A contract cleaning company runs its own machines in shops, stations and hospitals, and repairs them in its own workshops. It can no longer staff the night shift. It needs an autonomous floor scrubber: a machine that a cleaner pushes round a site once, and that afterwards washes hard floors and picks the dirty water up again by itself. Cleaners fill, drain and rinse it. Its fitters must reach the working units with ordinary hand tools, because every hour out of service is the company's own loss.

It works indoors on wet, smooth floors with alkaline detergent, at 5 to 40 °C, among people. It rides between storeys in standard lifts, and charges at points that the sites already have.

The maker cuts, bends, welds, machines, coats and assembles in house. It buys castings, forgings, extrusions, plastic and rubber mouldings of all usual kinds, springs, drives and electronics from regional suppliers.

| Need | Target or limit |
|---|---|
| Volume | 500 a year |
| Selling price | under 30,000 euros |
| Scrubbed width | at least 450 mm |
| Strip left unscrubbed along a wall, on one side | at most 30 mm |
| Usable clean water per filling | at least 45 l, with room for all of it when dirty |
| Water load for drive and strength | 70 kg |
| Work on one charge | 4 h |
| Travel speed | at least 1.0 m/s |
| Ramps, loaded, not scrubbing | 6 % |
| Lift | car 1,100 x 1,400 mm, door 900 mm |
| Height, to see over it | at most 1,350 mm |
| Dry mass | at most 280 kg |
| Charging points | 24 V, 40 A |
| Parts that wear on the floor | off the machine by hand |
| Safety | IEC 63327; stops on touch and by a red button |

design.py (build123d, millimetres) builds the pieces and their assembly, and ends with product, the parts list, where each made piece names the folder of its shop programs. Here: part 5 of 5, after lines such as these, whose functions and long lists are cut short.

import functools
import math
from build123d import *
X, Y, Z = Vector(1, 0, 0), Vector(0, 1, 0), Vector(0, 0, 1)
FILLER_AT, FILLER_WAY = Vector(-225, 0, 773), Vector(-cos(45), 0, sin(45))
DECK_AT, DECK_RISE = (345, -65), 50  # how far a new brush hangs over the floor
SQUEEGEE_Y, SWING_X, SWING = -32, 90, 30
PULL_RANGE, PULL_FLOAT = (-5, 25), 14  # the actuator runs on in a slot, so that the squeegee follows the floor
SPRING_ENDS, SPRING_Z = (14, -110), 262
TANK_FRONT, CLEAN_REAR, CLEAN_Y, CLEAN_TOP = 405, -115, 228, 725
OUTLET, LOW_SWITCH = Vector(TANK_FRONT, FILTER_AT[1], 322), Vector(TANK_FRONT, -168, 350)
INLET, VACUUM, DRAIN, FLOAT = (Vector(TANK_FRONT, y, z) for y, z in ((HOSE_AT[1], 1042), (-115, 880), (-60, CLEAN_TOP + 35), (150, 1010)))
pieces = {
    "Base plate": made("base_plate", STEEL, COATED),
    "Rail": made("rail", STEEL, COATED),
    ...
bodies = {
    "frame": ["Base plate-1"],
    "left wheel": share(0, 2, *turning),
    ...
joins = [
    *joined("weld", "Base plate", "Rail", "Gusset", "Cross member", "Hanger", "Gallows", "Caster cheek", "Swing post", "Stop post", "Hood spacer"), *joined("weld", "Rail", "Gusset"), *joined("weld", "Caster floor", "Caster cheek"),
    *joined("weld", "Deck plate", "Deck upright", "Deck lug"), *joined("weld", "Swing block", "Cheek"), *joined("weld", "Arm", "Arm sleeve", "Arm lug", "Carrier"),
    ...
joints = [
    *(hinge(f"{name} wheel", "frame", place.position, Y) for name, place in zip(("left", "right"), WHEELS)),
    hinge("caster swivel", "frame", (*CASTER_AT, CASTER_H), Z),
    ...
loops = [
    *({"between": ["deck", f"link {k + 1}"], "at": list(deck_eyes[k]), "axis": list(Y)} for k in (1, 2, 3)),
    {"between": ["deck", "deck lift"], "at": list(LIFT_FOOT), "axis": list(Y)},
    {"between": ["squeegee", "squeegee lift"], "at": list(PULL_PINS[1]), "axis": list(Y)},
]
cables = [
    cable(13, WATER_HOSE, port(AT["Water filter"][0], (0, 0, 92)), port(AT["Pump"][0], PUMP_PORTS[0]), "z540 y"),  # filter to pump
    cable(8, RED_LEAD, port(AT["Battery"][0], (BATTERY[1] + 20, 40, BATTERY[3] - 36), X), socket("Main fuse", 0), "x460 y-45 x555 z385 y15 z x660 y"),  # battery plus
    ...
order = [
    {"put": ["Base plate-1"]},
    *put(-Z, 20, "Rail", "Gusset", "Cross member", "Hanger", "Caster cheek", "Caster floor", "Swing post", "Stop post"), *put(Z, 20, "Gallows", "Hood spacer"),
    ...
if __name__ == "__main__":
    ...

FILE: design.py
    product = {
        "name": "Autonomous floor scrubbing robot",
        "yearly": 500,
        "pieces": pieces,
        "bodies": bodies,
        "joins": joins,
        "joints": joints,
        "loops": loops,
        "stops": [
            {"joint": "squeegee swing", "at": -SWING, "between": ["Cheek-1", "Buffer-1"]},
            {"joint": "squeegee swing", "at": SWING, "between": ["Cheek-2", "Buffer-2"]},
        ],
        "slings": [["Lid strap-1", "frame", "lid"]],
        "springs": [{"copy": "Centring spring-1", "from": ["frame", [SPRING_ENDS[1], SQUEEGEE_Y, SPRING_Z]], "to": ["squeegee swing", [SPRING_ENDS[0], SQUEEGEE_Y, SPRING_Z]]}],
        "drives": [
            *({"joint": f"{name} wheel", "by": [f"Stator-{k}", f"Magnet ring-{k}"], "rated": 17, "peak": 35, "speed": 630, "brake": True} for k, name in ((1, "left"), (2, "right"))),
            {"joint": "brush", "by": ["Brush motor-1", "Brush motor shaft-1"], "rated": 22, "peak": 44, "speed": 1260},
            {"joint": "deck lift", "by": ["Deck actuator-1", "Deck actuator rod-1"], "rated": 750, "peak": 900, "speed": 12, "brake": True},
            {"joint": "squeegee lift", "by": ["Squeegee actuator-1", "Squeegee actuator rod-1"], "rated": 300, "peak": 360, "speed": 12, "brake": True},
        ],
        "tools": [{"on": "Clean tank-1", "at": [145, 0, CLEAN_TOP], "payload_kg": 70}],  # the water
        "rolls": {"along": list(X), "wheels": [["left wheel", "Tyre-1"], ["right wheel", "Tyre-2"], ["caster wheels", "Caster wheels-1"]]},
        "cables": cables,
        "order": order,
        "show": [
            {"move": {"deck lift": DECK_RISE}, "seconds": 1},
            {"move": {"roll": 500, "brush": 1080}, "seconds": 1.6, "steady": True},
            {"move": {"roll": 800, "brush": 1800, "squeegee swing": 20}, "seconds": 1, "steady": True},
            {"move": {"roll": 1100, "brush": 2520, "squeegee swing": 0}, "seconds": 1, "steady": True},
            {"move": {"deck lift": 0, "squeegee lift": PULL_RANGE[1]}, "seconds": 1},
            {"move": {"lid": 80}, "seconds": 1},
        ],
        "spec": {
            "size": [1160, 790, 1210], "grams": 254000, "volts": 24, "watts": 700, "run_hours": 4,
            "flows": [
                {"of": "water", "bar": 0.05, "in": list(FILLER_AT - FILLER_WAY * 30), "out": list(OUTLET + X * 45), "bore": 8},
                {"of": "air", "bar": 0.2, "in": list(INLET + X * 28), "out": list(VACUUM + X * 28), "bore": 8},
            ],
        },
    }
